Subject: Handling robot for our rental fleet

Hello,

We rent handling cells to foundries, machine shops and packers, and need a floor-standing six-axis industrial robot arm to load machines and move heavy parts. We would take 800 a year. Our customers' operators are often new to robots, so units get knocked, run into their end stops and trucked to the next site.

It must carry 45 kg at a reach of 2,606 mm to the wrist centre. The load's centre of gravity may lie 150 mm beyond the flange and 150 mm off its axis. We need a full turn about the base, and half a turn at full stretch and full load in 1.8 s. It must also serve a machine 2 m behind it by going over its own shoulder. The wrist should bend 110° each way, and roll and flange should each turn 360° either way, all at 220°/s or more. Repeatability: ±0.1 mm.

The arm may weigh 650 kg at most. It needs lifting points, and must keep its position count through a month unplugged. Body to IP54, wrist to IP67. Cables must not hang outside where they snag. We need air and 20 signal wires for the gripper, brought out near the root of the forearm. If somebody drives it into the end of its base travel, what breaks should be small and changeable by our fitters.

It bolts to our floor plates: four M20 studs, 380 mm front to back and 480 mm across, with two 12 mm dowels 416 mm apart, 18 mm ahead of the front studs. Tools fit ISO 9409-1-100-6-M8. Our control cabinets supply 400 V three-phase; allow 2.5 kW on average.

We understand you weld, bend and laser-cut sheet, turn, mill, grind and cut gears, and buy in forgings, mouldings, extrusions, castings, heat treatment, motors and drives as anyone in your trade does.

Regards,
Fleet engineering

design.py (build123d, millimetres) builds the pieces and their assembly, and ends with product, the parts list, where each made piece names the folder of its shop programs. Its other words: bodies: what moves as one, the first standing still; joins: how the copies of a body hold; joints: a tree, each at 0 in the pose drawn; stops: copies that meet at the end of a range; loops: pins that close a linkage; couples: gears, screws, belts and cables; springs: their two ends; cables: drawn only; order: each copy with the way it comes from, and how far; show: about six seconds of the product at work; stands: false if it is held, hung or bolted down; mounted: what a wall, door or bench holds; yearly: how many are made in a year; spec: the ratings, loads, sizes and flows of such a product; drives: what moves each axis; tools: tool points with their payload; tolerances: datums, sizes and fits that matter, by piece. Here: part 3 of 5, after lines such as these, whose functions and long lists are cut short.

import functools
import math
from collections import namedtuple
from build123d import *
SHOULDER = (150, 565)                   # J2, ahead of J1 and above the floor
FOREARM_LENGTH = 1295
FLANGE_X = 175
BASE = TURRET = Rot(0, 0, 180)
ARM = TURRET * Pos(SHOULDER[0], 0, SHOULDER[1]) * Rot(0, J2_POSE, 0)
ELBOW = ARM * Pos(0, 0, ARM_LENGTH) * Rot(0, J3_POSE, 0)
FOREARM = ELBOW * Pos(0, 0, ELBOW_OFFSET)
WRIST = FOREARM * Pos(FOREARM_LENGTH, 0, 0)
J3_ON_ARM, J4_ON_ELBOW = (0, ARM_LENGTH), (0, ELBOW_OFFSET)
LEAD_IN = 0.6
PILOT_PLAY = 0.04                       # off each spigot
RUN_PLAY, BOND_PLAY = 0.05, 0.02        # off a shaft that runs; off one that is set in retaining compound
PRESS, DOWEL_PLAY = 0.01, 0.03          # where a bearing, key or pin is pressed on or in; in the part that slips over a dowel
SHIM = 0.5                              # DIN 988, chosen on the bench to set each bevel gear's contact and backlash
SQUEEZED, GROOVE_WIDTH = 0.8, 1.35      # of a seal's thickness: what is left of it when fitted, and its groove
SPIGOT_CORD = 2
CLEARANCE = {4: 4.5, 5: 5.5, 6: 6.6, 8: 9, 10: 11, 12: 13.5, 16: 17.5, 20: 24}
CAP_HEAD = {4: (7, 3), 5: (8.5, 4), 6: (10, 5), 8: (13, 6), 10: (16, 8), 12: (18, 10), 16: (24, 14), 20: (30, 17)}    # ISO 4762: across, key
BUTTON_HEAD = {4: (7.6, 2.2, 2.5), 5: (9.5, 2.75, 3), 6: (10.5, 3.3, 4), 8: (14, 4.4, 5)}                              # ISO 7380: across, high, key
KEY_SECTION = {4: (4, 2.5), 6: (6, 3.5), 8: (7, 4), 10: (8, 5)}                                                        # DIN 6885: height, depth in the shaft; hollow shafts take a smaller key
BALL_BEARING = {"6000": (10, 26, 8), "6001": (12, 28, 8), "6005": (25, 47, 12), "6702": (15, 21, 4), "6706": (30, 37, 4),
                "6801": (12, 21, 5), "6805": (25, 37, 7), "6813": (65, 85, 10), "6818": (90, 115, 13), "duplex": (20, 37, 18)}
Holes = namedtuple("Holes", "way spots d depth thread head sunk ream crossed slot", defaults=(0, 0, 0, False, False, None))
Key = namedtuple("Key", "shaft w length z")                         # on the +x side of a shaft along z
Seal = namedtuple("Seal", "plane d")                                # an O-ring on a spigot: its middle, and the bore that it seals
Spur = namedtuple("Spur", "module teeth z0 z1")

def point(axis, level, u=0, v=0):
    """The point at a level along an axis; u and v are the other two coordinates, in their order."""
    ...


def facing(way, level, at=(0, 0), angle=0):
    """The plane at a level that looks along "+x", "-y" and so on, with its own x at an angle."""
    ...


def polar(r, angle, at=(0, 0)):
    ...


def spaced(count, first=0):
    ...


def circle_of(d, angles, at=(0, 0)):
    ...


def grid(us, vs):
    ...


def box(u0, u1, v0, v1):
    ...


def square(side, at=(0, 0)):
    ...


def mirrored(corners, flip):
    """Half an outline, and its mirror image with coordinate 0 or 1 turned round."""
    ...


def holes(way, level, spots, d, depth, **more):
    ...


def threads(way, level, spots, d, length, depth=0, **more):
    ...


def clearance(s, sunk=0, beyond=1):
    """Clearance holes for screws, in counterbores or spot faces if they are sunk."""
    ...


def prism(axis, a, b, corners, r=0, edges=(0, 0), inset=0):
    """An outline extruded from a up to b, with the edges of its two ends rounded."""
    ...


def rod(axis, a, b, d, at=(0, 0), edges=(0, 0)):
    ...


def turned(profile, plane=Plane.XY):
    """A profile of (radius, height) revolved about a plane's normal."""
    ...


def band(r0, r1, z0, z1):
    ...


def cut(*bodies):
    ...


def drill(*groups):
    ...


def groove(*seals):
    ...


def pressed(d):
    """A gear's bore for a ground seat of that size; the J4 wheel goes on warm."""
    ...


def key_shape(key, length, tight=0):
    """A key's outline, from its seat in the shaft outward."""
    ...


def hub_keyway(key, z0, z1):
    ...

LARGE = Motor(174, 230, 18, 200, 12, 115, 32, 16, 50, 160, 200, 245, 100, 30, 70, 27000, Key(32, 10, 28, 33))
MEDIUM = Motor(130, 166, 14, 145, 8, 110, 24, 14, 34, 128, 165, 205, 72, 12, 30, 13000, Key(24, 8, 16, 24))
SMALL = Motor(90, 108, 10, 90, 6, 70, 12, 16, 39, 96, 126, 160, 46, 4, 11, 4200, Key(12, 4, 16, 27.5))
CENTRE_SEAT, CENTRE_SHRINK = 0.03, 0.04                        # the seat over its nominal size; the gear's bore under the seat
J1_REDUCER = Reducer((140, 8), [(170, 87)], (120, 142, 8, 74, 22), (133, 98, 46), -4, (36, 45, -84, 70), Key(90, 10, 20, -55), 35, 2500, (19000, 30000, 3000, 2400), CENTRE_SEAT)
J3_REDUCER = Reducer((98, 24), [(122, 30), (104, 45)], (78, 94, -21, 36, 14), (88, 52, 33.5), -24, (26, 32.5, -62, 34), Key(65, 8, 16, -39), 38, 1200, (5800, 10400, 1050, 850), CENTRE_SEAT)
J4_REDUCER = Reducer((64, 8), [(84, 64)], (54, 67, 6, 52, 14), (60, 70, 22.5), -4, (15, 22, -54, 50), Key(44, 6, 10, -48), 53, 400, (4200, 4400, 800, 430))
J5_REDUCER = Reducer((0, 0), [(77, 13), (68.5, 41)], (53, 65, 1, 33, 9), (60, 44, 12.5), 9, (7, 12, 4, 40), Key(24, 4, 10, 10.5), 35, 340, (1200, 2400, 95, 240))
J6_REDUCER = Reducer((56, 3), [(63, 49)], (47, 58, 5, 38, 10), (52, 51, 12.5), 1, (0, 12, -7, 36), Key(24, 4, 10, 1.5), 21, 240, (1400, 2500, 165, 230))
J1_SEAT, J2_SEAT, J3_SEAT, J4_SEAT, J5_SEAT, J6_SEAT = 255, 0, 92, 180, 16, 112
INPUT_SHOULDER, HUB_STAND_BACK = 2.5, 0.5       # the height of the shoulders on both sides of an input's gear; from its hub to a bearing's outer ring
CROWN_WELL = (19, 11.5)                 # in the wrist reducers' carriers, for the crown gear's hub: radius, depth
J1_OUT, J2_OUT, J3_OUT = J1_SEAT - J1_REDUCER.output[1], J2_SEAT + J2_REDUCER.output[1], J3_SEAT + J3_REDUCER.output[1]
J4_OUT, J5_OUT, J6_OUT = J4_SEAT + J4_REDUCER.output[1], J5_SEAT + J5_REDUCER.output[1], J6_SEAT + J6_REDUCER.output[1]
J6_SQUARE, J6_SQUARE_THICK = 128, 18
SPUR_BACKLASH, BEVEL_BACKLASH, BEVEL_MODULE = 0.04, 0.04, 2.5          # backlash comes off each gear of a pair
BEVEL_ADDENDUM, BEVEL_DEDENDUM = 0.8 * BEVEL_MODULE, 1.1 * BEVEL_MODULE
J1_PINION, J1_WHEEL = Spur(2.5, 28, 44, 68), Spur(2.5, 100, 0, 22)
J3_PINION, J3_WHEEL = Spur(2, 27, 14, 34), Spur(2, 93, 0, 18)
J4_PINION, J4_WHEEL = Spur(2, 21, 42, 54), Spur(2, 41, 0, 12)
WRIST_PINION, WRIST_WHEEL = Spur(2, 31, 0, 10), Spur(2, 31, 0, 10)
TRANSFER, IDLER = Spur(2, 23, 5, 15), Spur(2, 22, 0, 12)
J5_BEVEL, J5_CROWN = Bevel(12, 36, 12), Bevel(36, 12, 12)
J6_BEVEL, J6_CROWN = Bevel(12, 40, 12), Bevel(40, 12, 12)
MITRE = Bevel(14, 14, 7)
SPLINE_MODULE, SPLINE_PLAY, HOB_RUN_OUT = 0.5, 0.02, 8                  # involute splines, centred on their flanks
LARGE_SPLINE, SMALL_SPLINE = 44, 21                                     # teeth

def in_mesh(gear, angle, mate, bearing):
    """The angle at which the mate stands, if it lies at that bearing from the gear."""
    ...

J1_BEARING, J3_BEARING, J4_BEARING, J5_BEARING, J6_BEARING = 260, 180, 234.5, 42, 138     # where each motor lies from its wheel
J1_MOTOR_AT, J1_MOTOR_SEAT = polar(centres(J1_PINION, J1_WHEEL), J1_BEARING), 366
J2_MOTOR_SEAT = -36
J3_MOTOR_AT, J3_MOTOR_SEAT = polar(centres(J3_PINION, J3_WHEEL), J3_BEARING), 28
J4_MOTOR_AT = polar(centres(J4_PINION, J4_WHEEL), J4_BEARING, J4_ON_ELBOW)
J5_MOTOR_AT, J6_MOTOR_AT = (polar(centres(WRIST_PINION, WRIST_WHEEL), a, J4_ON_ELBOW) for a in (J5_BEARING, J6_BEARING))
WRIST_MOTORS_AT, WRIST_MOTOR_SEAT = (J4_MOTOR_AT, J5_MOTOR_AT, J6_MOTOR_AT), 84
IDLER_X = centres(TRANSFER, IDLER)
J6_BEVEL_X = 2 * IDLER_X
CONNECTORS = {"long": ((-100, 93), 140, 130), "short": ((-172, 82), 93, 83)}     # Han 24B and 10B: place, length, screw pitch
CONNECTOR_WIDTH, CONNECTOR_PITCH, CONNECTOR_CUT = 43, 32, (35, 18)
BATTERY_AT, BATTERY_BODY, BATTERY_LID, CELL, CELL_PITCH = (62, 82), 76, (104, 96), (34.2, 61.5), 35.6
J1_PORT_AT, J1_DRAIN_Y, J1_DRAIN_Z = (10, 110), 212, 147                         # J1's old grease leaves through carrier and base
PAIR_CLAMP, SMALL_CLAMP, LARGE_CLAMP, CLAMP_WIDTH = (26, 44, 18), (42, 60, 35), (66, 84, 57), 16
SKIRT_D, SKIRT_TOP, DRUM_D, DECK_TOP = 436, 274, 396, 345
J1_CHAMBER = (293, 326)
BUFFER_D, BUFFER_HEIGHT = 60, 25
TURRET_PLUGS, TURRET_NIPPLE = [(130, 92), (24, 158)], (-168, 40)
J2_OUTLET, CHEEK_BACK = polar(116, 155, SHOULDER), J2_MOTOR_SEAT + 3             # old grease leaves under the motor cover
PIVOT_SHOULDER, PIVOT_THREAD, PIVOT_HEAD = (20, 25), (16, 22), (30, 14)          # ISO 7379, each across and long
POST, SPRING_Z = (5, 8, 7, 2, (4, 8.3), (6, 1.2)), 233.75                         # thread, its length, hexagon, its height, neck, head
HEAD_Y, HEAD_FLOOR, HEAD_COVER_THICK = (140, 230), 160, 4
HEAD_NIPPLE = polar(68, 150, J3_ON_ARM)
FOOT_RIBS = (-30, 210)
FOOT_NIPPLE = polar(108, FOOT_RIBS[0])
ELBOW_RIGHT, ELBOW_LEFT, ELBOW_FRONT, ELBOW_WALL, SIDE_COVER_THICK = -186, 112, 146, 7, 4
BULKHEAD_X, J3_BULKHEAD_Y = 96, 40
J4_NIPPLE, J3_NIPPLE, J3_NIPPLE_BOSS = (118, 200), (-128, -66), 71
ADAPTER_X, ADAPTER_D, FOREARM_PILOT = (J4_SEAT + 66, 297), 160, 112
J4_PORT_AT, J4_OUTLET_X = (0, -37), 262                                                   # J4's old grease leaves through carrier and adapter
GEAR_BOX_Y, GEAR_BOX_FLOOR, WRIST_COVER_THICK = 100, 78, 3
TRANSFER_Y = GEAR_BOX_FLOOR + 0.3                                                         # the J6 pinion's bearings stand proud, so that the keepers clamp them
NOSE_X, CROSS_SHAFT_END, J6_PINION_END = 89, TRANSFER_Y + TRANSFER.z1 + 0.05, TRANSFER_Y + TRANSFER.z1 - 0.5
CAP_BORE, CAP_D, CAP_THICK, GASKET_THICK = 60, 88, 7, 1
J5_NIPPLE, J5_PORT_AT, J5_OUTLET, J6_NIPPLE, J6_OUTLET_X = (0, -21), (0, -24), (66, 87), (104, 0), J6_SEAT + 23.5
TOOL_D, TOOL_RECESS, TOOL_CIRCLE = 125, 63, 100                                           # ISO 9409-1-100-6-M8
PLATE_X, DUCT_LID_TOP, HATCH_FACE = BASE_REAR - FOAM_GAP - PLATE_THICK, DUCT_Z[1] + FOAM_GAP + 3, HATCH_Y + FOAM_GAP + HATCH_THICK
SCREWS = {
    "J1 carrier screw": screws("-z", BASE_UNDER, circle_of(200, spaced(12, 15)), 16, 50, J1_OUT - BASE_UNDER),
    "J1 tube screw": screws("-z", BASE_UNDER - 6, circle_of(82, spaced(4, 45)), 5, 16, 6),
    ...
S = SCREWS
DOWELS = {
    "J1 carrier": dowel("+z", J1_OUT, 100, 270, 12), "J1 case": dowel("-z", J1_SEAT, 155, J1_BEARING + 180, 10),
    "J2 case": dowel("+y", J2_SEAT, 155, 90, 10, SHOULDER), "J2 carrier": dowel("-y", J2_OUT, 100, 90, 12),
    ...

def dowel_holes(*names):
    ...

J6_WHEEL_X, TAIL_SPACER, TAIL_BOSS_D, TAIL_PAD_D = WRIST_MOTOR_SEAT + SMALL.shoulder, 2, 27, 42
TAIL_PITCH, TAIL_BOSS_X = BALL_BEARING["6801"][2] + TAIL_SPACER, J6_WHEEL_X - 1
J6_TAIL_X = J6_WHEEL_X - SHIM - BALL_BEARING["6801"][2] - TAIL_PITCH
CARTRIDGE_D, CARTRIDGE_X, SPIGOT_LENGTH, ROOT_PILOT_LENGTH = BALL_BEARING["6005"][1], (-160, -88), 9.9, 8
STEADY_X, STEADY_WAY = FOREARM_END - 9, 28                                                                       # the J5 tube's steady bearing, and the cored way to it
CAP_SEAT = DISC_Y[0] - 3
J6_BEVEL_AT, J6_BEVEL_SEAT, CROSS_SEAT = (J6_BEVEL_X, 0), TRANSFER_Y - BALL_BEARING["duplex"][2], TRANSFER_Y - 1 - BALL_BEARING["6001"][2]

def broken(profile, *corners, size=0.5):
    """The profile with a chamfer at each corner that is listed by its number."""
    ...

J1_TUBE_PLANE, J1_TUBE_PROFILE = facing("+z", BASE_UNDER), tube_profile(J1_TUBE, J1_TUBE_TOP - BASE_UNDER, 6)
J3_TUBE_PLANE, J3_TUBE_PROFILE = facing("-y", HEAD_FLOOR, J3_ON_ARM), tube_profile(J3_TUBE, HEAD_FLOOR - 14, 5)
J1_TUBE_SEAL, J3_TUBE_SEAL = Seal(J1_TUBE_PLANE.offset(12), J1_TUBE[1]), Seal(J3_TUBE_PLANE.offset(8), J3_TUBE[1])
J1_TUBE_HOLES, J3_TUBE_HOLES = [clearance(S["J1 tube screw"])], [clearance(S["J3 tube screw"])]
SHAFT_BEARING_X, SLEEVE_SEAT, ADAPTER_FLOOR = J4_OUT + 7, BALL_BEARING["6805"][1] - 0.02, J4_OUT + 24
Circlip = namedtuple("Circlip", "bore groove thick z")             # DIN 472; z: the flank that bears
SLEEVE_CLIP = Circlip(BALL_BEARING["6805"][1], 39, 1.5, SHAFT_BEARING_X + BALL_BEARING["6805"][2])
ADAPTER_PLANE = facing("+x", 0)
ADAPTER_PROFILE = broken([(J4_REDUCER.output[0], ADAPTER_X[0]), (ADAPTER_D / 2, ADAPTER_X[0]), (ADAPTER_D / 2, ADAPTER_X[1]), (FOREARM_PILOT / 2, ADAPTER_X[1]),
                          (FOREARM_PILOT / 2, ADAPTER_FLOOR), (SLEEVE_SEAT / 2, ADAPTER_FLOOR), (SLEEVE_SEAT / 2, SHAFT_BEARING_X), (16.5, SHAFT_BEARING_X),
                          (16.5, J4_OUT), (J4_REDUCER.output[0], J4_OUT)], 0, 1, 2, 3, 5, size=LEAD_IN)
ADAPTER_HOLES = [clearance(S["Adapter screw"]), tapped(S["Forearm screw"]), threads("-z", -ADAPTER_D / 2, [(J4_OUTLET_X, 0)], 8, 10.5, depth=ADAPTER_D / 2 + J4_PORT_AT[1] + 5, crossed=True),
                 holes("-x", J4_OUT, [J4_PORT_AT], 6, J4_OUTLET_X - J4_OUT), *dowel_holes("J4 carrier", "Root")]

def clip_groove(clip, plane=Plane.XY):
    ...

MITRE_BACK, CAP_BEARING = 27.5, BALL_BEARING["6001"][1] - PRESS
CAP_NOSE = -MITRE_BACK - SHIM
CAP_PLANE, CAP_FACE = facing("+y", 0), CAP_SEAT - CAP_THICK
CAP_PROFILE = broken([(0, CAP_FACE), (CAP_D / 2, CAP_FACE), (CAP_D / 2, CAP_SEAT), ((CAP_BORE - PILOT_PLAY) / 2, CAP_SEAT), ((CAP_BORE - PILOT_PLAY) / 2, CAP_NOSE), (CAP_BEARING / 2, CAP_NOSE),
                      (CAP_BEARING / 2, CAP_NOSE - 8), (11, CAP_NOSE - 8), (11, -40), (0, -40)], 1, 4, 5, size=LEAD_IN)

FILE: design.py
CAP_HOLES = [clearance(S["Cap screw"]), threads("-y", CAP_FACE, [J5_NIPPLE], 8, 11, depth=CAP_NOSE - CAP_FACE + 1)]
CAP_SEAL = Seal(CAP_PLANE.offset(CAP_SEAT + 6), CAP_BORE)

TOOL_PLANE, TOOL_SPIGOT = facing("+x", 0), 40
TOOL_PROFILE = broken([(0, J6_OUT - 3), ((TOOL_SPIGOT - PILOT_PLAY) / 2, J6_OUT - 3), ((TOOL_SPIGOT - PILOT_PLAY) / 2, J6_OUT), (TOOL_D / 2, J6_OUT), (TOOL_D / 2, FLANGE_X), (TOOL_RECESS / 2, FLANGE_X),
                       (TOOL_RECESS / 2, FLANGE_X - 6), (0, FLANGE_X - 6)], 1, 3, 4, 5, size=0.8)
TOOL_HOLES = [clearance(S["Flange screw"], 8), threads("+x", FLANGE_X, circle_of(TOOL_CIRCLE, spaced(6)), 8, FLANGE_X - J6_OUT + 2.5),
              holes("+x", FLANGE_X, circle_of(TOOL_CIRCLE, [90]), 8, FLANGE_X - J6_OUT + 1, ream=True), *dowel_holes("J6 carrier")]

SPACER_LENGTH = CARTRIDGE_X[1] - CARTRIDGE_X[0] - 2 * BALL_BEARING["6005"][2]
INNER_SPACER, OUTER_SPACER = band(12.6, 15, 0, SPACER_LENGTH), band(20.5, 23.4, 0, SPACER_LENGTH)


def drilled(profile, plane, groups, *seals):
    with BuildPart() as piece:
        add(turned(profile, plane))
        groove(*seals)
        drill(*groups)
    return piece.part


def make_j1_guard_tube():
    return drilled(J1_TUBE_PROFILE, J1_TUBE_PLANE, J1_TUBE_HOLES, J1_TUBE_SEAL)


def make_j3_guard_tube():
    return drilled(J3_TUBE_PROFILE, J3_TUBE_PLANE, J3_TUBE_HOLES, J3_TUBE_SEAL)


def make_forearm_adapter():
    with BuildPart() as piece:
        add(drilled(ADAPTER_PROFILE, ADAPTER_PLANE, ADAPTER_HOLES))
        cut(clip_groove(SLEEVE_CLIP, ADAPTER_PLANE))
    return piece.part


def make_wrist_cap():
    return drilled(CAP_PROFILE, CAP_PLANE, CAP_HOLES, CAP_SEAL)


def make_tool_flange():
    return drilled(TOOL_PROFILE, TOOL_PLANE, TOOL_HOLES)


def make_inner_spacer():
    return turned(INNER_SPACER)


def make_outer_spacer():
    return turned(OUTER_SPACER)


# ---------------------------------------------------------------- gears
PRESSURE_ANGLE = math.radians(20)
Gear = namedtuple("Gear", "teeth blank key hub spline clip holes", defaults=(None, None, ()))     # hub: the bore's ends


def half_tooth(module, teeth, backlash, r):
    """Half the angle that an involute tooth fills at a radius."""
    base = module * teeth / 2 * math.cos(PRESSURE_ANGLE)
    slope = math.acos(min(base / r, 1))
    return math.degrees((math.pi * module / 2 - backlash) / (module * teeth) + math.tan(PRESSURE_ANGLE) - PRESSURE_ANGLE - math.tan(slope) + slope)


def tip_radius(spur):
    return spur.module * (spur.teeth / 2 + 1)


def spur_gaps(spur, backlash=SPUR_BACKLASH):
    """The room between the teeth; a tooth stands on +x."""
    pitch = spur.module * spur.teeth / 2
    root, tip = pitch - 1.25 * spur.module, tip_radius(spur) + 0.1 * spur.module
    foot = max(root + 0.35 * spur.module, pitch * math.cos(PRESSURE_ANGLE))
    half = lambda r: 180 / spur.teeth - half_tooth(spur.module, spur.teeth, backlash, r)
    flank = [(r, half(r)) for r in (foot, (foot + tip) / 2, tip)]
    low = (root, half(root) - math.degrees((0.25 if spur.teeth < 35 else 0.15 if spur.teeth < 50 else 0.1) * spur.module / root))
    with BuildSketch(Plane.XY.offset(spur.z0 - 0.5)) as gaps:
        with BuildSketch(mode=Mode.PRIVATE) as gap:
            with BuildLine():
                for side in (-1, 1):
                    ThreePointArc(*[polar(r, side * a) for r, a in flank])
                    knee = [polar(root + 0.35 * spur.module, side * flank[0][1])] if foot > root + 0.45 * spur.module else []
                    Polyline(polar(foot, side * flank[0][1]), *knee, polar(low[0], side * low[1]))
                    Line(polar(tip, side * flank[2][1]), (tip + 1, 0))
                Line(polar(root, -low[1]), polar(root, low[1]))
            make_face()
        with PolarLocations(0, spur.teeth, 180 / spur.teeth):
            add(gap.sketch)
    return gaps.sketch


def spline(teeth, z0, z1):
    return Spur(SPLINE_MODULE, teeth, z0, z1)


def spline_sizes(teeth):
    """Diameters: the shaft's tips, the neck that the hob runs out in, and the hub's bore."""
    return SPLINE_MODULE * (teeth + 2), SPLINE_MODULE * (teeth - 2.5) - 0.15, SPLINE_MODULE * (teeth - 2) + 0.02


def spline_outline(teeth):
    """The section of the broach that cuts a hub."""
    flank = [(r, half_tooth(SPLINE_MODULE, teeth, 0, r)) for r in (SPLINE_MODULE * (teeth / 2 + height) for height in (-1.1, -0.3, 0.4, 1.2))]
    return [polar(r, angle + side * half) for angle in spaced(teeth) for side in (-1, 1) for r, half in flank[::-side]]


def cut_spline(teeth, hub=False):
    if hub:
        cut(prism("z", teeth.z0, teeth.z1, spline_outline(teeth.teeth)))
    else:
        with BuildPart(mode=Mode.PRIVATE) as gaps:
            extrude(spur_gaps(teeth, SPLINE_PLAY), amount=teeth.z1 - teeth.z0 + 1)
        cut(gaps.part)


def cone_point(bevel, height, toe=False):
    """(radius, z) at a height over the pitch cone, at the heel or the toe. The apex is the origin, and the gear lies below it."""
    cone = math.atan2(bevel.teeth, bevel.mate)
    length = BEVEL_MODULE * math.hypot(bevel.teeth, bevel.mate) / 2
    share = 1 - toe * bevel.face / length
    return share * (length * math.sin(cone) + height * math.cos(cone)), share * (height * math.sin(cone) - length * math.cos(cone))


def bevel_flank(bevel):
    """Points up the +y flank of the gap on +x, at the heel, from the root to past the tip."""
    slant = math.cos(math.atan2(bevel.teeth, bevel.mate))
    teeth = bevel.teeth / slant
    points = []
    for height in (-BEVEL_DEDENDUM, *[k * BEVEL_MODULE / 5 for k in range(-3, 4)], BEVEL_ADDENDUM + 0.2):
        r, z = cone_point(bevel, height)
        points.append(Vector(*polar(r, (180 / teeth - half_tooth(BEVEL_MODULE, teeth, BEVEL_BACKLASH, BEVEL_MODULE * teeth / 2 + height)) / slant), z))
    return points


def bevel_gap(bevel):
    r, z = cone_point(bevel, 0)
    along, length = Vector(r, 0, z).normalized(), math.hypot(r, z)
    flank = bevel_flank(bevel)
    rays = flank + [Vector(p.X, -p.Y, p.Z) for p in flank[::-1]]
    rays.insert(len(flank), Vector(cone_point(bevel, 4)[0], 0, cone_point(bevel, 4)[1]))
    return Solid.make_loft([Wire.make_polygon([p * (reach / p.dot(along)) for p in rays]) for reach in (length - bevel.face - 4, length + 3)], ruled=True)


def cut_gear(gear):
    """Case-hardened, with bore or seats ground."""
    with BuildPart() as piece:
        add(turned(gear.blank))
        if isinstance(gear.teeth, Spur):
            extrude(spur_gaps(gear.teeth), amount=gear.teeth.z1 - gear.teeth.z0 + 1, mode=Mode.SUBTRACT)
        else:
            gap = bevel_gap(gear.teeth)
            cut(*[gap.rotate(Axis.Z, angle) for angle in spaced(gear.teeth.teeth, 180 / gear.teeth.teeth)])
        if gear.key:
            cut(hub_keyway(gear.key, gear.hub[0] - 1, gear.hub[1] + 1) if gear.hub else key_shape(gear.key, 5, PRESS))
        if gear.spline:
            cut_spline(gear.spline, bool(gear.hub))
        if gear.clip:
            cut(clip_groove(gear.clip))
        drill(*gear.holes)
    return piece.part


def disc_gear(spur, d, key):
    return Gear(spur, broken(band(d / 2, tip_radius(spur), spur.z0, spur.z1), 0, 3), key, (spur.z0, spur.z1))


def centre_gear(spur, reducer, size):
    """It goes on warm. Its hub reaches to the bearing at the input shaft's end: a narrow shoulder touches the inner ring, and the rest stands back."""
    (d, outer, width), key, r = BALL_BEARING[size], reducer.key, tip_radius(spur)
    end = reducer.shaft[2] + width - key.z + spur.z1 / 2
    shoulder, hub, back = d / 2 + INPUT_SHOULDER, outer / 2 - 1, end + HUB_STAND_BACK
    inner = (d + reducer.over - CENTRE_SHRINK) / 2
    corners = [(inner, end), (shoulder, end), (shoulder, back), (hub, back), (hub, spur.z0), (r, spur.z0), (r, spur.z1), (inner, spur.z1)]
    return Gear(spur, broken(corners, 0, 7), key, (end, spur.z1))


def hub_gear(spur, d, hub, end, key):
    r = tip_radius(spur)
    corners = [(r, spur.z0), (r, spur.z1), (hub, spur.z1), (hub, end)] if end > spur.z1 else [(hub, end), (hub, spur.z0), (r, spur.z0), (r, spur.z1)]
    return Gear(spur, broken([(d / 2, corners[0][1]), *corners, (d / 2, corners[-1][1])], 0, 5), key, (corners[0][1], corners[-1][1]))


def sunk_pinion(spur, motor, hub, recess):
    """A motor's pinion that reaches past the shaft, with the draw bolt sunk in it."""
    r, d, step = tip_radius(spur), motor.shaft, motor.tip + 0.2
    corners = [(d / 2, motor.shoulder), (hub, motor.shoulder), (hub, spur.z0), (r, spur.z0), (r, spur.z1), (recess, spur.z1), (recess, step), (d / 2, step)]
    return Gear(spur, broken(corners, 0), motor.key, (motor.shoulder, step))


def crown(bevel, floor, back, end, key):
    toe, heel, d = cone_point(bevel, BEVEL_ADDENDUM, True), cone_point(bevel, BEVEL_ADDENDUM), pressed(key.shaft)
    corners = [(d / 2, end), (18, end), (18, back), (heel[0], back), heel, toe, (toe[0] - 0.6, toe[1]), (toe[0] - 0.6, floor), (d / 2, floor)]
    return Gear(bevel, broken(corners, 0), key, (end, floor))


def pinion_head(bevel):
    """The cone of a bevel pinion, from its back to its nose."""
    toe, heel = cone_point(bevel, BEVEL_ADDENDUM, True), cone_point(bevel, BEVEL_ADDENDUM)
    return [(heel[0], heel[1] - 1.8), heel, toe]


SHAFT_D, SLEEVE_D, NEEDLE, NEEDLE_SEAL = 12, 25, (12, 16, 10), 3
JOURNAL, NEEDLE_BORE, NEEDLE_FITTED = 11.995, 15.985, (12.03, 16.02)        # h5 and N6 for the drawn cups; the cup's own bore and outside
LARGE_TIPS, LARGE_NECK, LARGE_HUB = spline_sizes(LARGE_SPLINE)
SMALL_TIPS, SMALL_NECK, SMALL_HUB = spline_sizes(SMALL_SPLINE)
J5_ENGAGED, J6_ENGAGED = 20, 14                             # unequal, so that the wrist's two splines are found one after the other
J5_HEAD, J6_HEAD, PINION_TAIL = pinion_head(J5_BEVEL), pinion_head(J6_BEVEL), -200
J5_TAIL_SPLINE = spline(LARGE_SPLINE, PINION_TAIL, PINION_TAIL + J5_ENGAGED)
NUT_THREAD = (25, 1.5, J5_TAIL_SPLINE.z1 + HOB_RUN_OUT, CARTRIDGE_X[0] + 2)
NEEDLE_FLOOR = -44.5                                        # the front cup lies in the pinion's neck, close behind the mitre gear
NEEDLE_SEAT = NEEDLE_FLOOR - 0.5                            # where the reamer stops
SMALL_KEY = Key(SHAFT_D, 4, 8, 0)
J5_PINION_NECK, J5_PINION_SHOULDER = (11.5, -53), CARTRIDGE_X[1] + SHIM
J5_PINION_BLANK = broken([(NEEDLE_BORE / 2, PINION_TAIL), (LARGE_TIPS / 2, PINION_TAIL), (LARGE_TIPS / 2, J5_TAIL_SPLINE.z1), (LARGE_NECK / 2, J5_TAIL_SPLINE.z1), (LARGE_NECK / 2, NUT_THREAD[2]),
                          (SLEEVE_D / 2, NUT_THREAD[2]), (SLEEVE_D / 2, NUT_THREAD[3]), ((SLEEVE_D + PRESS) / 2, NUT_THREAD[3]), ((SLEEVE_D + PRESS) / 2, J5_PINION_SHOULDER),
                          (15, J5_PINION_SHOULDER), (15, J5_PINION_NECK[1]), J5_PINION_NECK, (J5_PINION_NECK[0], J5_HEAD[0][1]), *J5_HEAD,
                          (6.5, J5_HEAD[2][1]), (6.5, NEEDLE_FLOOR), (NEEDLE_BORE / 2, NEEDLE_FLOOR)], 1, 5, size=1)
J6_PINION_SEAT = (-TRANSFER_Y + 0.5, -J6_BEVEL_SEAT + SHIM)     # it ends short of the inner rings, which the gear's hub draws together
J6_PINION_SPLINE = spline(SMALL_SPLINE, -J6_PINION_END, J6_PINION_SEAT[0] - HOB_RUN_OUT)
J6_PINION_BLANK = broken([(0, -J6_PINION_END), (SMALL_TIPS / 2, -J6_PINION_END), (SMALL_TIPS / 2, J6_PINION_SPLINE.z1), (SMALL_NECK / 2, J6_PINION_SPLINE.z1), (SMALL_NECK / 2, J6_PINION_SEAT[0]),
                          *[(10 + PRESS / 2, z) for z in J6_PINION_SEAT], (11.5, J6_PINION_SEAT[1]), (11.5, J6_HEAD[0][1]), *J6_HEAD, (0, J6_HEAD[2][1])], 1, 5)
IDLER_BORE, IDLER_SHOULDER = BALL_BEARING["6000"][1] - PRESS, 1.5
IDLER_CLIP = Circlip(BALL_BEARING["6000"][1], 27.2, 1.2, IDLER_SHOULDER + BALL_BEARING["6000"][2])
IDLER_BLANK = broken([(11, 0), (tip_radius(IDLER), 0), (tip_radius(IDLER), IDLER.z1), (IDLER_BORE / 2, IDLER.z1), (IDLER_BORE / 2, IDLER_SHOULDER), (11, IDLER_SHOULDER)], 3, size=0.3)
J5_CROWN_END, J6_CROWN_END = 32, 29
MITRE_TOE = cone_point(MITRE, BEVEL_ADDENDUM, True)
MITRE_HEEL = cone_point(MITRE, -BEVEL_DEDENDUM - 1.5)
MITRE_BLANK = broken([(pressed(SHAFT_D) / 2, -MITRE_BACK), (9.5, -MITRE_BACK), (9.5, MITRE_HEEL[1]), MITRE_HEEL, cone_point(MITRE, BEVEL_ADDENDUM), MITRE_TOE, (pressed(SHAFT_D) / 2, MITRE_TOE[1])], 0)
PINION_LENGTH = SMALL.tip - SMALL.shoulder + 0.2
GEARS = {
    "J1 pinion": sunk_pinion(J1_PINION, LARGE, 26, 23.5),
    "J1 centre gear": centre_gear(J1_WHEEL, J1_REDUCER, "6818"),
    "J3 pinion": disc_gear(J3_PINION._replace(z1=MEDIUM.tip + 0.2), MEDIUM.shaft, MEDIUM.key),
    "J3 centre gear": centre_gear(J3_WHEEL, J3_REDUCER, "6813"),
    "J4 pinion": sunk_pinion(J4_PINION, SMALL, 11, 9),
    "J4 wheel": disc_gear(J4_WHEEL, pressed(J4_REDUCER.key.shaft), J4_REDUCER.key),
    "Wrist pinion": hub_gear(WRIST_PINION, SMALL.shaft, 11, PINION_LENGTH, SMALL.key),
    "J5 wheel": disc_gear(WRIST_WHEEL, pressed(SLEEVE_D), SMALL_KEY._replace(shaft=SLEEVE_D)),
    "J6 wheel": disc_gear(WRIST_WHEEL, pressed(SHAFT_D), SMALL_KEY),
    "Transfer gear": hub_gear(TRANSFER, SMALL_HUB, 12.5, 0, None)._replace(spline=spline(SMALL_SPLINE, 0, TRANSFER.z1)),
    "Idler gear": Gear(IDLER, IDLER_BLANK, None, (IDLER_SHOULDER, IDLER.z1), clip=IDLER_CLIP),
    "J5 bevel pinion": Gear(J5_BEVEL, J5_PINION_BLANK, None, None, J5_TAIL_SPLINE),
    "J5 crown gear": crown(J5_CROWN, -19.5, -23, -J5_CROWN_END, J5_REDUCER.key),
    "Mitre gear": Gear(MITRE, MITRE_BLANK, SMALL_KEY, (-MITRE_BACK, MITRE_TOE[1])),
    "J6 bevel pinion": Gear(J6_BEVEL, J6_PINION_BLANK, None, None, J6_PINION_SPLINE, holes=[threads("-z", -J6_PINION_END, [(0, 0)], 5, 9.8)]),
    "J6 crown gear": crown(J6_CROWN, -15, -21, -J6_CROWN_END, J6_REDUCER.key),
}


def make_j1_pinion():
    return cut_gear(GEARS["J1 pinion"])


def make_j1_centre_gear():
    return cut_gear(GEARS["J1 centre gear"])


def make_j3_pinion():
    return cut_gear(GEARS["J3 pinion"])


def make_j3_centre_gear():
    return cut_gear(GEARS["J3 centre gear"])


def make_j4_pinion():
    return cut_gear(GEARS["J4 pinion"])


def make_j4_wheel():
    return cut_gear(GEARS["J4 wheel"])


def make_wrist_pinion():
    return cut_gear(GEARS["Wrist pinion"])


def make_j5_wheel():
    return cut_gear(GEARS["J5 wheel"])


def make_j6_wheel():
    return cut_gear(GEARS["J6 wheel"])


def make_transfer_gear():
    return cut_gear(GEARS["Transfer gear"])


def make_idler_gear():
    return cut_gear(GEARS["Idler gear"])


def make_j5_bevel_pinion():
    return cut_gear(GEARS["J5 bevel pinion"])


def make_j5_crown_gear():
    return cut_gear(GEARS["J5 crown gear"])


def make_mitre_gear():
    return cut_gear(GEARS["Mitre gear"])


def make_j6_bevel_pinion():
    return cut_gear(GEARS["J6 bevel pinion"])


def make_j6_crown_gear():
    return cut_gear(GEARS["J6 crown gear"])


# ---------------------------------------------------------------- shafts, each along its own z
# steps: each diameter and where it ends; ends: the bores there (diameter, depth). The splines are assembled with molybdenum paste.
# lead: the length of a cone that rises from the spline's neck, in place of a shoulder; track: the length of a hollow shaft that is hardened for a lip seal
Shaft = namedtuple("Shaft", "z0 steps splines keys bore ends holes lead track", defaults=((), 0, (), (), 0, ()))
SLEEVE_TRACK = (SLEEVE_CLIP.z, ADAPTER_FLOOR + 4)
SLEEVE_LEAD = 6                                             # 20 degrees: it centres the adapter's bearing, and opens the lip of the seal behind that
J5_WHEEL_X, J5_STUB_END, J6_STUB_END, J6_STUB_TAIL = 113.1, 365, 398, -240
TUBE_MOUTH, TUBE_END_PLAY = HOB_RUN_OUT - 1, 0.3            # a plain mouth leads each stub in before the teeth meet
J5_TUBE = (J5_STUB_END - J5_ENGAGED - TUBE_MOUTH, FOREARM_LENGTH + J5_TAIL_SPLINE.z1 + TUBE_MOUTH)
J6_TUBE = (J6_STUB_END - J6_ENGAGED - TUBE_MOUTH, FOREARM_LENGTH + J6_STUB_TAIL + J6_ENGAGED + TUBE_MOUTH)
J6_STEADIES = (710, 1040)                                   # bearings that slide into the J5 tube's honed bore: both tubes whirl far above their 4,400 rpm
MITRE_KEY, SEAT_D = SMALL_KEY._replace(z=-21), SHAFT_D + PRESS


def splined_end(teeth, end, length):
    """The last two steps of a shaft that ends in a spline."""
    tips, neck, _ = spline_sizes(teeth)
    return [(neck, end - length), (tips, end)]


def drive_tube(span, steps, teeth, engaged):
    tips, _, hub = spline_sizes(teeth)
    depth = TUBE_MOUTH + engaged + TUBE_END_PLAY
    return Shaft(span[0], steps, [spline(teeth, span[0], span[0] + depth), spline(teeth, span[1] - depth, span[1])], bore=hub, ends=[(tips + 0.3, TUBE_MOUTH)] * 2)


CROSS_ENGAGED = CROSS_SHAFT_END - TRANSFER_Y - HOB_RUN_OUT
SHAFTS = {
    "J5 input shaft": Shaft(J5_WHEEL_X, [(SLEEVE_D + PRESS, J5_WHEEL_X + 11), (SLEEVE_D - BOND_PLAY, J5_STUB_END - J5_ENGAGED - HOB_RUN_OUT), *splined_end(LARGE_SPLINE, J5_STUB_END, J5_ENGAGED)],
                            [spline(LARGE_SPLINE, J5_STUB_END - J5_ENGAGED, J5_STUB_END)], [Key(SLEEVE_D, 4, 8, J5_WHEEL_X + 5)], 15, [(NEEDLE_BORE, NEEDLE[2]), (NEEDLE_BORE, NEEDLE[2] + NEEDLE_SEAL)],
                            lead=SLEEVE_LEAD, track=SLEEVE_TRACK),
    "J6 input shaft": Shaft(J6_TAIL_X, [(SEAT_D, J6_WHEEL_X + 11), (JOURNAL, J6_STUB_END - J6_ENGAGED - HOB_RUN_OUT), *splined_end(SMALL_SPLINE, J6_STUB_END, J6_ENGAGED)],
                            [spline(SMALL_SPLINE, J6_STUB_END - J6_ENGAGED, J6_STUB_END)], [SMALL_KEY._replace(z=J6_WHEEL_X + 5)]),
    "J6 wrist shaft": Shaft(J6_STUB_TAIL, [(SMALL_TIPS, J6_STUB_TAIL + J6_ENGAGED), (SMALL_NECK, J6_STUB_TAIL + J6_ENGAGED + HOB_RUN_OUT), (JOURNAL, -MITRE_BACK), (SEAT_D, MITRE_TOE[1])],
                            [spline(SMALL_SPLINE, J6_STUB_TAIL, J6_STUB_TAIL + J6_ENGAGED)], [MITRE_KEY]),
    "Cross shaft": Shaft(CAP_NOSE - 9, [(SEAT_D, MITRE_TOE[1]), (13.5, CROSS_SEAT), (SHAFT_D - BOND_PLAY, TRANSFER_Y), *splined_end(SMALL_SPLINE, CROSS_SHAFT_END, CROSS_ENGAGED)],
                         [spline(SMALL_SPLINE, CROSS_SHAFT_END - CROSS_ENGAGED, CROSS_SHAFT_END)], [MITRE_KEY], holes=[threads("+z", CROSS_SHAFT_END, [(0, 0)], 5, 10.2)]),
    "J5 drive tube": drive_tube(J5_TUBE, [(30, STEADY_X - 4), (30 - RUN_PLAY, J5_TUBE[1])], LARGE_SPLINE, J5_ENGAGED),
    "J6 drive tube": drive_tube(J6_TUBE, [(15 - RUN_PLAY, J6_STEADIES[0] - 1), (15 + PRESS, J6_STEADIES[1] + 5), (15 - RUN_PLAY, J6_TUBE[1])], SMALL_SPLINE, J6_ENGAGED),
}


def shaft_steps(shaft):
    """Each length of a shaft: (diameter, from, to)."""
    return [(d, z0, z1) for (d, z1), z0 in zip(shaft.steps, [shaft.z0, *[end for _, end in shaft.steps]])]


def lead_cone(shaft):
    """(radius, z) of the cone's two ends: on the seat, and in the neck."""
    (seat, shoulder), (neck, _) = shaft.steps[-3:-1]
    return [(seat / 2, shoulder - shaft.lead), (neck / 2, shoulder)]


def shaft_profile(shaft):
    outside, z1 = [(d / 2, z) for d, *span in shaft_steps(shaft) for z in span], shaft.steps[-1][1]
    if shaft.lead:
        outside[-5:-3] = lead_cone(shaft)
    last = len(outside) - 1
    if not shaft.ends:
        return broken([*outside, (0, z1), (0, shaft.z0)], 0, last, size=0.8)
    (d0, deep0), (d1, deep1), r = *shaft.ends, shaft.bore / 2
    inside = [(d1 / 2, z1), (d1 / 2, z1 - deep1), (r, z1 - deep1), (r, shaft.z0 + deep0), (d0 / 2, shaft.z0 + deep0), (d0 / 2, shaft.z0)]
    return broken(outside + inside, 0, last, last + 1, last + 6, size=0.5)


def cut_shaft(shaft):
    with BuildPart() as piece:
        add(turned(shaft_profile(shaft)))
        drill(*shaft.holes)
        for key in shaft.keys:
            cut(key_shape(key, 5, PRESS))
        for teeth in shaft.splines:
            cut_spline(teeth, hub=not shaft.keys)
    return piece.part


def make_j5_input_shaft():
    return cut_shaft(SHAFTS["J5 input shaft"])


def make_j6_input_shaft():
    return cut_shaft(SHAFTS["J6 input shaft"])


def make_j6_wrist_shaft():
    return cut_shaft(SHAFTS["J6 wrist shaft"])


def make_cross_shaft():
    return cut_shaft(SHAFTS["Cross shaft"])


def make_j5_drive_tube():
    return cut_shaft(SHAFTS["J5 drive tube"])


def make_j6_drive_tube():
    return cut_shaft(SHAFTS["J6 drive tube"])


# ---------------------------------------------------------------- bought parts
def hexagon(across):
    return circle_of(across / math.cos(math.radians(30)), spaced(6))


@functools.cache
def screw(kind, d, length):
    shank = [(0, -length), (d / 2 - 0.6, -length), (d / 2, 0.6 - length), (d / 2, 0)]
    across, high, key = BUTTON_HEAD[d] if kind == "ISO7380" else (CAP_HEAD[d][0], d, CAP_HEAD[d][1])
    head = [(across / 2, 0.15 * high), (0.4 * across, 0.65 * high), (0.26 * across, high)] if kind == "ISO7380" else [(across / 2, 0.9 * high), (across / 2 - 0.1 * high, high)]
    with BuildPart() as piece:
        add(turned([*shank, (across / 2, 0), *head, (0, high)]))
        cut(prism("z", 0.45 * high, high + 1, hexagon(key)))
    return piece.part


def screwed(frame, name):
    s = SCREWS[name]
    return [frame * Plane(spot, z_dir=s.way).location * screw(s.kind, s.d, s.length) for spot in s.spots]


def dowelled(frame, name):
    pin = DOWELS[name]
    return frame * Plane(pin.spot - pin.way * pin.d, z_dir=pin.way).location * dowel_pin(pin.d, 2 * pin.d)


@functools.cache
def dowel_pin(d, length, over=PRESS):
    return turned(broken(band(0, (d + over) / 2, 0, length), 1, 2))


def circlip(clip):
    with BuildPart() as piece:
        add(ring(0.87 * clip.bore, clip.groove - 0.04, clip.thick))
        cut(prism("z", -1, clip.thick + 1, [(0, 0), polar(clip.groove, -20), polar(clip.groove, 20)]))
    return Pos(0, 0, clip.z) * piece.part


@functools.cache
def ring(inner, outer, thick):
    return turned(band(inner / 2, outer / 2, 0, thick))


@functools.cache
def bearing_ring(size, which):
    d, outer, width = BALL_BEARING[size]
    race = d + 0.32 * (outer - d)
    if which == "inner":
        return ring(d, race, width)
    shield, rim = race / 2 + RUN_PLAY, (outer + d - race) / 2
    return turned([(shield, 0.4), (rim, 0.4), (rim, 0), (outer / 2, 0), (outer / 2, width), (rim, width), (rim, width - 0.4), (shield, width - 0.4)])


def lip_seal(d, outer, width):
    """Drawn as moulded: lip and rim are squeezed when it is fitted."""
    return turned([(outer / 2 + 0.15, 0), (outer / 2 + 0.15, width), (outer / 2 - 1.5, width), (outer / 2 - 1.5, 1.5), (d / 2 + 2.5, 1.5), (d / 2 + 2.5, width - 2), (d / 2 - 0.45, width - 3), (d / 2 + 1, 0)])


def needle_seal():
    """Drawn as moulded, its lip toward the needles."""
    inner, outer = NEEDLE[0] / 2, NEEDLE[1] / 2
    return turned([(outer + 0.15, 0), (outer + 0.15, NEEDLE_SEAL), (inner + 0.4, NEEDLE_SEAL), (inner - 0.3, 0.8), (inner + 0.5, 0)])


def o_ring(d, cord):
    with BuildPart() as piece:
        Torus((d + cord) / 2, cord / 2)
    return piece.part


def o_ring_size(radius):
    """The O-ring round a pilot: bore and cord."""
    cord = 3 if radius > 90 else 2
    return 2 * math.ceil(radius) + 3, cord


def o_ring_groove(radius, side, plane=Plane.XY):
    d, cord = o_ring_size(radius)
    return turned(band(d / 2 - 0.15 * cord, d / 2 + (GROOVE_WIDTH - 0.15) * cord, *sorted((0, side * SQUEEZED * cord))), plane)


def o_ring_at(plane, radius, side):
    d, cord = o_ring_size(radius)
    return plane.offset(side * SQUEEZED / 2 * cord).location * o_ring(d, cord)


def o_ring_on(seal):
    """Drawn stretched into its groove."""
    return seal.plane.location * o_ring(seal.d - (1 + SQUEEZED) * SPIGOT_CORD, SPIGOT_CORD)


def keyed(plane, key):
    """A parallel key in its seat, on a shaft along the plane's normal."""
    height, depth = KEY_SECTION[key.w]
    with BuildPart() as piece:
        add(key_shape(key._replace(shaft=2 * depth, z=0), height))
    return plane.location * Pos(key.shaft / 2 - depth, 0, key.z) * piece.part


def octagon(side, diagonal):
    short = diagonal / math.sqrt(2) - side / 2
    return mirrored([(side / 2, short), (short, side / 2), (-short, side / 2), (-side / 2, short)], 1)


def motor_section(motor):
    return octagon(motor.side - 2, motor.circle - CAP_HEAD[motor.bolt][0] - 2)


def power_plug(motor):
    """Where a motor's power and brake lead leaves its angled plug, along +x."""
    return Vector(0.45 * motor.side, 0, -motor.brake - 0.08 * motor.side)


def encoder_plug(motor):
    return Vector(0.4 * motor.side, 0, 10 - motor.encoder)


@functools.cache
def motor_stator(motor):
    with BuildPart() as piece:
        add([prism("z", -motor.flange, 0, octagon(motor.side, motor.corners)), prism("z", -motor.stator, -motor.flange, motor_section(motor)), rod("z", 0, 5, motor.pilot - PILOT_PLAY)])
        cut(rod("z", -motor.stator - 1, -motor.flange - 2, motor.drum + 1), rod("z", -motor.stator, 6, 1.3 * motor.shaft + 2 * RUN_PLAY), o_ring_groove(motor.pilot / 2, -1))
        drill(holes("+z", 0, circle_of(motor.circle, spaced(4, 45)), CLEARANCE[motor.bolt], motor.flange))
    return piece.part


DRAW_BOLT = {LARGE: (12, 26), MEDIUM: (10, 22), SMALL: (5, 11)}

@functools.cache
def motor_rotor(motor):
    collar, end, (bolt, deep) = 0.65 * motor.shaft, motor.shaft / 2 - 0.01, DRAW_BOLT[motor]
    rear, front = -motor.stator + RUN_PLAY, -motor.flange - 2 - RUN_PLAY
    with BuildPart() as piece:
        add(turned([(0, 8 - motor.encoder), (motor.shaft / 2, 8 - motor.encoder), (motor.shaft / 2, rear), (motor.drum / 2, rear), (motor.drum / 2, front), (collar, front), (collar, motor.shoulder),
                    (end, motor.shoulder), (end, motor.tip - 0.5), (end - 0.5, motor.tip), (bolt / 2, motor.tip), (bolt / 2, motor.tip - deep), (0, motor.tip - deep)]))
        cut(key_shape(motor.key, 8, PRESS))
    return piece.part


@functools.cache
def motor_brake(motor):
    plug, size = power_plug(motor), 0.08 * motor.side
    with BuildPart() as piece:
        add([prism("z", -motor.brake, -motor.stator, motor_section(motor)), prism("x", 0.28 * motor.side, plug.X, square(2 * size, (plug.Y, plug.Z + 0.2)), 3)])
        cut(rod("z", -motor.brake - 1, 0, motor.shaft + 2 * RUN_PLAY))
    return piece.part


@functools.cache
def motor_encoder(motor):
    with BuildPart() as piece:
        add([rod("z", -motor.encoder, -motor.brake, 0.54 * motor.side, edges=(4, 0)), rod("x", 0, encoder_plug(motor).X, 14, (0, encoder_plug(motor).Z))])
        cut(rod("z", 7 - motor.encoder, 0, motor.shaft + 1))
    return piece.part


def gripping(s):
    """A bought part's threads for these screws."""
    return Holes(s.way, [spot - s.way * s.grip for spot in s.spots], s.d, s.length - s.grip + 2.5)


def pilot(radius):
    return radius - PILOT_PLAY / 2


def reducer_case(reducer, plane, groups, flange=None, seals=()):
    inner, outer, first, last, width = reducer.bearings
    spigot, depth = reducer.spigot
    skin, start = [(pilot(spigot) - LEAD_IN, -depth), (pilot(spigot), LEAD_IN - depth), (pilot(spigot), 0)] if spigot else [], 0
    for r, end in reducer.steps:
        r = pilot(r)
        skin += [(r, start), (r, end - 0.8), (r - 0.8, end)]
        start = end
    mouth, rib = min(spigot - 3, outer - 2) if spigot else outer, (inner + outer) / 2 + 0.5
    room = [(outer, start), (outer, last - width), (rib, last - width), (rib, first + width), (outer, first + width), (outer, first)]
    with BuildPart() as piece:
        add(turned(skin + room + ([(mouth, first)] if mouth < outer else []) + [(mouth, -depth)], plane))
        if flange:
            add(flange - turned(band(0, outer + 1, -9, 99), plane))
        if spigot:
            cut(o_ring_groove(spigot, 1, plane))
        groove(*seals)
        drill(*groups)
    return piece.part


def grease_way(mouth, lean=(0, 0, 0)):
    """A port from a carrier's face to its back."""
    way = (mouth.z_dir + lean).normalized()
    return Holes(way, [mouth.origin + way * 3], 8, 110)


def reducer_carrier(reducer, plane, groups, *seals, recess=0):
    """The carrier, with the cranks and cycloidal discs that it holds. seals: the face and radius of each O-ring's groove."""
    inner, outer, first, last, width = reducer.bearings
    (r, face, way), (_, shaft, _, end) = reducer.output, reducer.shaft
    r, rib, well = pilot(r), (inner + outer) / 2 - 0.5, reducer.back > 0
    lock = first + width + (well and 9)
    back = [(inner, first), (inner - 5, first), (inner - 5, reducer.back)] if reducer.back > first else [(inner, first - RUN_PLAY), (min(rib, reducer.spigot[0] - 4), first - RUN_PLAY), (min(rib, reducer.spigot[0] - 4), reducer.back)]
    skin = [(r - 0.6, face), (r, face - 0.6), (r, last + 1.5), (rib, last + 1.5), (rib, last + RUN_PLAY), (inner, last + RUN_PLAY), *back]
    mouth, deep = CROWN_WELL if well else (shaft + 3, 6)
    room = [(mouth, reducer.back), (mouth, reducer.back + deep), (shaft + RUN_PLAY, reducer.back + deep)]
    room += [(shaft + RUN_PLAY, lock + 4), (shaft + 4, lock + 4), (shaft + 4, lock + 10), (shaft + RUN_PLAY, lock + 10), (shaft + RUN_PLAY, end + 0.5)]
    room += [(way, end + 0.5), (way, face - LEAD_IN), (way + LEAD_IN, face)] if way else [(0, end + 0.5), (0, face)]
    with BuildPart() as piece:
        add(turned(skin + room, plane))
        for mouth, radius in seals:
            cut(o_ring_groove(radius, -1, mouth))
        if recess:
            cut(turned(band(0, recess / 2, face - 3.5, face + 1), plane))
        drill(*groups)
    return piece.part


def gear_shoulder(reducer):
    return reducer.key.z + reducer.key.length / 2 + 1


def reducer_input(reducer):
    hollow, shaft, start, end = reducer.shaft
    lock = reducer.bearings[2] + reducer.bearings[4] + (reducer.back > 0 and 9) + 4 + RUN_PLAY
    collar = [(shaft + 3.5, lock), (shaft + 3.5, lock + 6 - 2 * RUN_PLAY), (shaft, lock + 6 - 2 * RUN_PLAY)]
    seat, journal = shaft + reducer.over / 2, shaft + PRESS / 2
    step = [(r, gear_shoulder(reducer)) for r in (seat, journal)] if seat > journal else []
    with BuildPart() as piece:
        add(turned([(hollow, start), (shaft - 0.5, start), (seat, start + 0.5), *step, (journal, lock), *collar, (shaft, end), (hollow, end)]))
        if reducer.key:
            add(turned(band(shaft - 1, shaft + INPUT_SHOULDER, gear_shoulder(reducer), reducer.back + (CROWN_WELL[1] if reducer.back > 0 else 6) - 1)))
            cut(key_shape(reducer.key, 8, PRESS))
        else:
            cut(hub_keyway(LARGE.key, start - 1, 16))
    return piece.part


def main_bearings(reducer, plane):
    inner, outer, first, last, width = reducer.bearings
    return [plane.offset(z).location * ring(2 * (inner + RUN_PLAY), 2 * outer, width) for z in (first, last - width)]


def reducer_seal(reducer, plane):
    """Its lip faces the grease."""
    return plane.offset(reducer.steps[-1][1] - 0.5).location * Rot(180, 0, 0) * lip_seal(2 * reducer.output[0], 2 * reducer.bearings[1], 6.5)


def bulkhead_connector(length, pitch):
    """Housing, insert and locking levers; z = 0 is the plate's outside."""
    insert = pitch - CONNECTOR_CUT[1] - 2
    with BuildPart() as piece:
        add([prism("z", 0, 4, box(-length / 2, length / 2, -CONNECTOR_WIDTH / 2, CONNECTOR_WIDTH / 2), 4), prism("z", -24, 0, box(-insert / 2, insert / 2, -16.5, 16.5), 3)])
        add(prism("z", 4, 28, box(-insert / 2 - 4, insert / 2 + 4, -20.5, 20.5), 5))
        add([prism("z", 12, 24, box(*sorted((side * (insert / 2 - 26), side * (insert / 2 + 3))), -25, 25), 3) for side in (-1, 1)])
        cut(prism("z", 16, 30, box(-insert / 2, insert / 2, -16.5, 16.5), 3))
        add([rod("z", 15, 25, 2.5, at) for at in grid([(k - 2.5) * insert / 6.5 for k in range(6)], (-7, 7))])
        drill(holes("+z", 4, grid((-pitch / 2, pitch / 2), (-CONNECTOR_PITCH / 2, CONNECTOR_PITCH / 2)), CLEARANCE[4], 5))
    return piece.part


CELLS_AT = grid(*[(c - CELL_PITCH / 2, c + CELL_PITCH / 2) for c in BATTERY_AT])
BATTERY_FACE = box(BATTERY_AT[0] - BATTERY_LID[0] / 2, BATTERY_AT[0] + BATTERY_LID[0] / 2, BATTERY_AT[1] - BATTERY_LID[1] / 2, BATTERY_AT[1] + BATTERY_LID[1] / 2)
BATTERY_END = PLATE_X - 3 + CELL[1] + 3


def battery_case():
    with BuildPart() as piece:
        add([prism("x", PLATE_X - 3, PLATE_X, BATTERY_FACE, 8), prism("x", PLATE_X, BATTERY_END, square(BATTERY_BODY, BATTERY_AT), 6)])
        cut(*[rod("x", PLATE_X - 4, BATTERY_END - 3, CELL[0] + 0.6, at) for at in CELLS_AT])
        drill(clearance(S["Battery screw"]))
    return piece.part


def battery_lid():
    with BuildPart() as piece:
        add(prism("x", PLATE_X - 11, PLATE_X - 3, BATTERY_FACE, 8, (2, 0)))
        drill(clearance(S["Battery screw"]))
    return piece.part


@functools.cache
def saddle(size):
    r, half = size[0] / 2, size[1] / 2
    with BuildPart() as piece:
        add(prism("y", -CLAMP_WIDTH / 2, CLAMP_WIDTH / 2, mirrored([(half + 8, 0, 0), (half + 8, 2, 0), (r + 2, 2, 0), (r + 2, 2 * r + 2, r + 1)], 0)))
        cut(prism("y", -CLAMP_WIDTH, CLAMP_WIDTH, mirrored([(r, -1, 0), (r, 2 * r, r - 1)], 0)))
        drill(holes("+z", 2, [(-half, 0), (half, 0)], CLEARANCE[6], 3))
    return piece.part


def liner(size):
    """A saddle's split sponge lining, drawn as cut: the saddle squeezes it on the leads."""
    return Pos(0, CLAMP_WIDTH / 2 + 2, size[0] / 2) * Rot(90, 0, 0) * ring(size[2], size[0] + 2, CLAMP_WIDTH + 4)


@functools.cache
def fitting(thread, length, across, high, nose=(), inside=0):
    """A plug, nipple or coupling with a hexagon: its thread points to -z."""
    with BuildPart() as piece:
        add([rod("z", -length, 0, thread), prism("z", 0, high, hexagon(across))])
        if nose:
            add(rod("z", high, high + nose[1], nose[0], edges=(0, nose[0] / 4)))
        if inside:
            cut(rod("z", -length - 1, 60, inside))
    return piece.part


@functools.cache
def spring_post():
    *body, (across, high) = POST
    top = POST[3] + POST[4][1]
    with BuildPart() as piece:
        add([fitting(*body), rod("z", top - 1, top + high, POST[4][0]), rod("z", top, top + high, across)])
    return piece.part


@functools.cache
def buffer():
    with BuildPart() as piece:
        add([rod("z", 0, BUFFER_HEIGHT, BUFFER_D, edges=(0, 4)), rod("z", -15, 0, 12)])
    return piece.part


def shoulder_screw():
    """ISO 7379, from the bracket downward."""
    under, top = PIVOT_SHOULDER[1], PIVOT_SHOULDER[1] + PIVOT_HEAD[1]
    with BuildPart() as piece:
        add([rod("z", -PIVOT_THREAD[1], 0, PIVOT_THREAD[0]), rod("z", 0, under, PIVOT_SHOULDER[0] - RUN_PLAY), rod("z", under, top, PIVOT_HEAD[0], edges=(0, 1))])
        cut(prism("z", top - 7, top + 1, hexagon(10)))
    return piece.part


@functools.cache
def taper_plug():
    """Sits flush with the face at z = 0."""
    with BuildPart() as piece:
        add(rod("z", -8, 0, 8))
        cut(prism("z", -4, 1, hexagon(4)))
    return piece.part


EARTH_WASHER, EARTH_LUG, LUG_BARREL = (6.4, 11, 0.7), (6.5, 11, 1), (6, 8, 16)      # the barrel: across, from and to


def earth_lug():
    d, start, end = LUG_BARREL
    with BuildPart() as piece:
        add([ring(*EARTH_LUG), prism("z", 0, EARTH_LUG[2], box(4, start + 2, -2.5, 2.5)), rod("x", start, end, d, (0, d / 2 + 0.2))])
    return piece.part


def lock_nut():
    """DIN 981 KM5."""
    with BuildPart() as piece:
        add(ring(NUT_THREAD[0], 38, 7))
        with Locations((0, 0, 3.5)):
            with PolarLocations(19, 4):
                Box(4, 5, 8, mode=Mode.SUBTRACT)
    return piece.part


@functools.cache
def nut(d, across, high):
    with BuildPart() as piece:
        add(prism("z", 0, high, hexagon(across)))
        cut(rod("z", -1, high + 1, d))
    return piece.part


def shaft_collar():
    with BuildPart() as piece:
        add(ring(SHAFT_D, 20, 8))
        cut(rod("x", 0, 11, 4, (0, 4)))
    return piece.part


def tool_socket():
    with BuildPart() as piece:
        add([rod("z", -22, 0, 24), rod("z", 0, 3, 38), rod("z", 3, 16, 32, edges=(0, 2))])
    return piece.part


# ---------------------------------------------------------------- places
J1_PLANE, J2_PLANE, J3_PLANE = facing("-z", J1_SEAT), facing("+y", J2_SEAT, SHOULDER), facing("+y", J3_SEAT)
J4_PLANE, J5_PLANE, J6_PLANE = facing("+x", J4_SEAT, J4_ON_ELBOW), facing("+y", J5_SEAT), facing("+x", J6_SEAT)
KEYS_UP, J5_CROWN_ANGLE, J6_CROWN_ANGLE = 90, 180 / J5_CROWN.teeth, 180 / J6_CROWN.teeth
IDLER_ANGLE = in_mesh(TRANSFER, 0, IDLER, 0)
Drive = namedtuple("Drive", "motor frame way seat at plugs shaft")     # plugs, shaft: the angles at which stator and rotor stand
DRIVES = {
    "J1": Drive(LARGE, TURRET, "-z", J1_MOTOR_SEAT, J1_MOTOR_AT, 180, in_mesh(J1_WHEEL, 0, J1_PINION, J1_BEARING)),
    "J2": Drive(LARGE, TURRET, "+y", J2_MOTOR_SEAT, SHOULDER, 270, 0),
    "J3": Drive(MEDIUM, ELBOW, "+y", J3_MOTOR_SEAT, J3_MOTOR_AT, 0, in_mesh(J3_WHEEL, 0, J3_PINION, J3_BEARING)),
    "J4": Drive(SMALL, ELBOW, "+x", WRIST_MOTOR_SEAT, J4_MOTOR_AT, 180, in_mesh(J4_WHEEL, 0, J4_PINION, J4_BEARING)),
    "J5": Drive(SMALL, ELBOW, "+x", WRIST_MOTOR_SEAT, J5_MOTOR_AT, 180, in_mesh(WRIST_WHEEL, KEYS_UP, WRIST_PINION, J5_BEARING)),
    "J6": Drive(SMALL, ELBOW, "+x", WRIST_MOTOR_SEAT, J6_MOTOR_AT, 180, in_mesh(WRIST_WHEEL, KEYS_UP, WRIST_PINION, J6_BEARING)),
}
MAIN, WRIST_AXES = ("J1", "J2"), ("J4", "J5", "J6")


def on(frame, *plane):
    return frame * facing(*plane).location


def stator_at(axis):
    drive = DRIVES[axis]
    return on(drive.frame, drive.way, drive.seat, drive.at, drive.plugs)


def rotor_at(axis, z=0):
    drive = DRIVES[axis]
    return on(drive.frame, drive.way, drive.seat, drive.at, drive.shaft) * Pos(0, 0, z)


def along_forearm(x, frame=FOREARM):
    return on(frame, "+x", x, (0, 0), KEYS_UP)


def across_wrist(y, x=0, angle=0):
    return on(WRIST, "+y", y, (x, 0), angle)


J5_INPUT, J6_INPUT = across_wrist(J5_SEAT, 0, J5_CROWN_ANGLE), on(WRIST, "+x", J6_SEAT, (0, 0), J6_CROWN_ANGLE)
J6_PINION_AT = on(WRIST, "-y", 0, J6_BEVEL_AT, 180)
J1_SUPPORT, J3_SUPPORT = on(TURRET, "+z", J1_CHAMBER[1]), on(ELBOW, "-y", J3_BULKHEAD_Y)
IDLER_SPACERS = (6, 8)                  # under its bearing, and between that and the cover
IDLER_AT = across_wrist(GEAR_BOX_FLOOR + IDLER_SPACERS[0] - IDLER_SHOULDER, IDLER_X, IDLER_ANGLE)
TAIL_BEARINGS = [along_forearm(x) for x in (J6_TAIL_X + TAIL_PITCH, J6_TAIL_X)]
SLEEVE_BEARING, IDLER_BEARING = along_forearm(SHAFT_BEARING_X), IDLER_AT * Pos(0, 0, IDLER_SHOULDER)
CARTRIDGE_BEARINGS = [along_forearm(x, WRIST) for x in (CARTRIDGE_X[1] - 12, CARTRIDGE_X[0])]
CROSS_BEARINGS = [across_wrist(y) for y in (CAP_NOSE - 8, CROSS_SEAT)]
PINION_BEARING, THRUST_BEARING = across_wrist(J6_BEVEL_SEAT, J6_BEVEL_X), (12, 21, 5)
NEEDLES = [along_forearm(x) for x in (J5_WHEEL_X, J5_STUB_END - NEEDLE_SEAL - NEEDLE[2])] + [along_forearm(x, WRIST) for x in (NEEDLE_SEAT - NEEDLE[2], -90, PINION_TAIL + NEEDLE_SEAL)]
NEEDLE_SEALS = [on(FOREARM, "+x", J5_STUB_END - NEEDLE_SEAL), on(WRIST, "-x", PINION_TAIL + NEEDLE_SEAL)]
J5_KEYS, J6_KEYS, WRIST_KEYS, CROSS_KEYS = (SHAFTS[name].keys for name in ("J5 input shaft", "J6 input shaft", "J6 wrist shaft", "Cross shaft"))
SOCKETS = {name: on(BASE, "-x", PLATE_X, at, 90) for name, (at, _, _) in CONNECTORS.items()}
GREASE_PLUGS = [on(TURRET, "+z", DECK_TOP - 1, at) for at in TURRET_PLUGS] + [on(BASE, "+y", J1_DRAIN_Y, (J1_PORT_AT[0], J1_DRAIN_Z))]
NIPPLES = [on(TURRET, "+z", DECK_TOP - 1, TURRET_NIPPLE), on(ARM, "+y", 138, FOOT_NIPPLE), on(ARM, "+y", HEAD_Y[1], HEAD_NIPPLE),
           on(ELBOW, "+y", J3_NIPPLE_BOSS - 1, J3_NIPPLE), on(ELBOW, "+y", ELBOW_LEFT - 1, J4_NIPPLE), on(WRIST, "-y", CAP_FACE, J5_NIPPLE), on(WRIST, "-y", -J6_SQUARE / 2, J6_NIPPLE)]
J6_OUTLET = holes("-z", -J6_REDUCER.steps[0][0], [(J6_OUTLET_X, 0)], 8, 12)
J6_PORT = Holes(Vector(-3, 0, 2).normalized(), [Vector(J6_SEAT - 2, 0, -31)], 6, 32)        # from the crown gear's room to the pin ring
OUTLETS = [on(TURRET, "-y", CHEEK_BACK, J2_OUTLET), on(FOREARM, "-z", 0.2 - ADAPTER_D / 2, (J4_OUTLET_X, 0)), on(WRIST, "-z", -45, J5_OUTLET), on(WRIST, "-z", J6_OUTLET.spots[0].Z + 0.2, (J6_OUTLET_X, 0))]
J1_PORT, J2_PORT, J3_PORT = facing("-z", J1_OUT, J1_PORT_AT), facing("+y", J2_OUT, FOOT_NIPPLE), facing("+y", J3_OUT, HEAD_NIPPLE)
J4_PORT, J5_PORT, J2_PORT_LEAN = facing("+x", J4_OUT, J4_PORT_AT), facing("+y", J5_OUT, J5_PORT_AT), point("y", 0, *polar(0.3, FOOT_RIBS[0]))
PORT_SEAL = 4                           # O-rings in the carriers' faces, round each port and round the shafts
FACE_SEALS = {"J1": (facing("-z", J1_OUT), 48), "J3": (facing("+y", J3_OUT, J3_ON_ARM), 35), "J4": (facing("+x", J4_OUT), 23),
              "J5": (facing("+y", J5_OUT), 45), "J6": (facing("+x", J6_OUT), 22)}
PORTS = [(ARM, J2_PORT), (ARM, J3_PORT), (BASE, J1_PORT), (FOREARM, J4_PORT)]
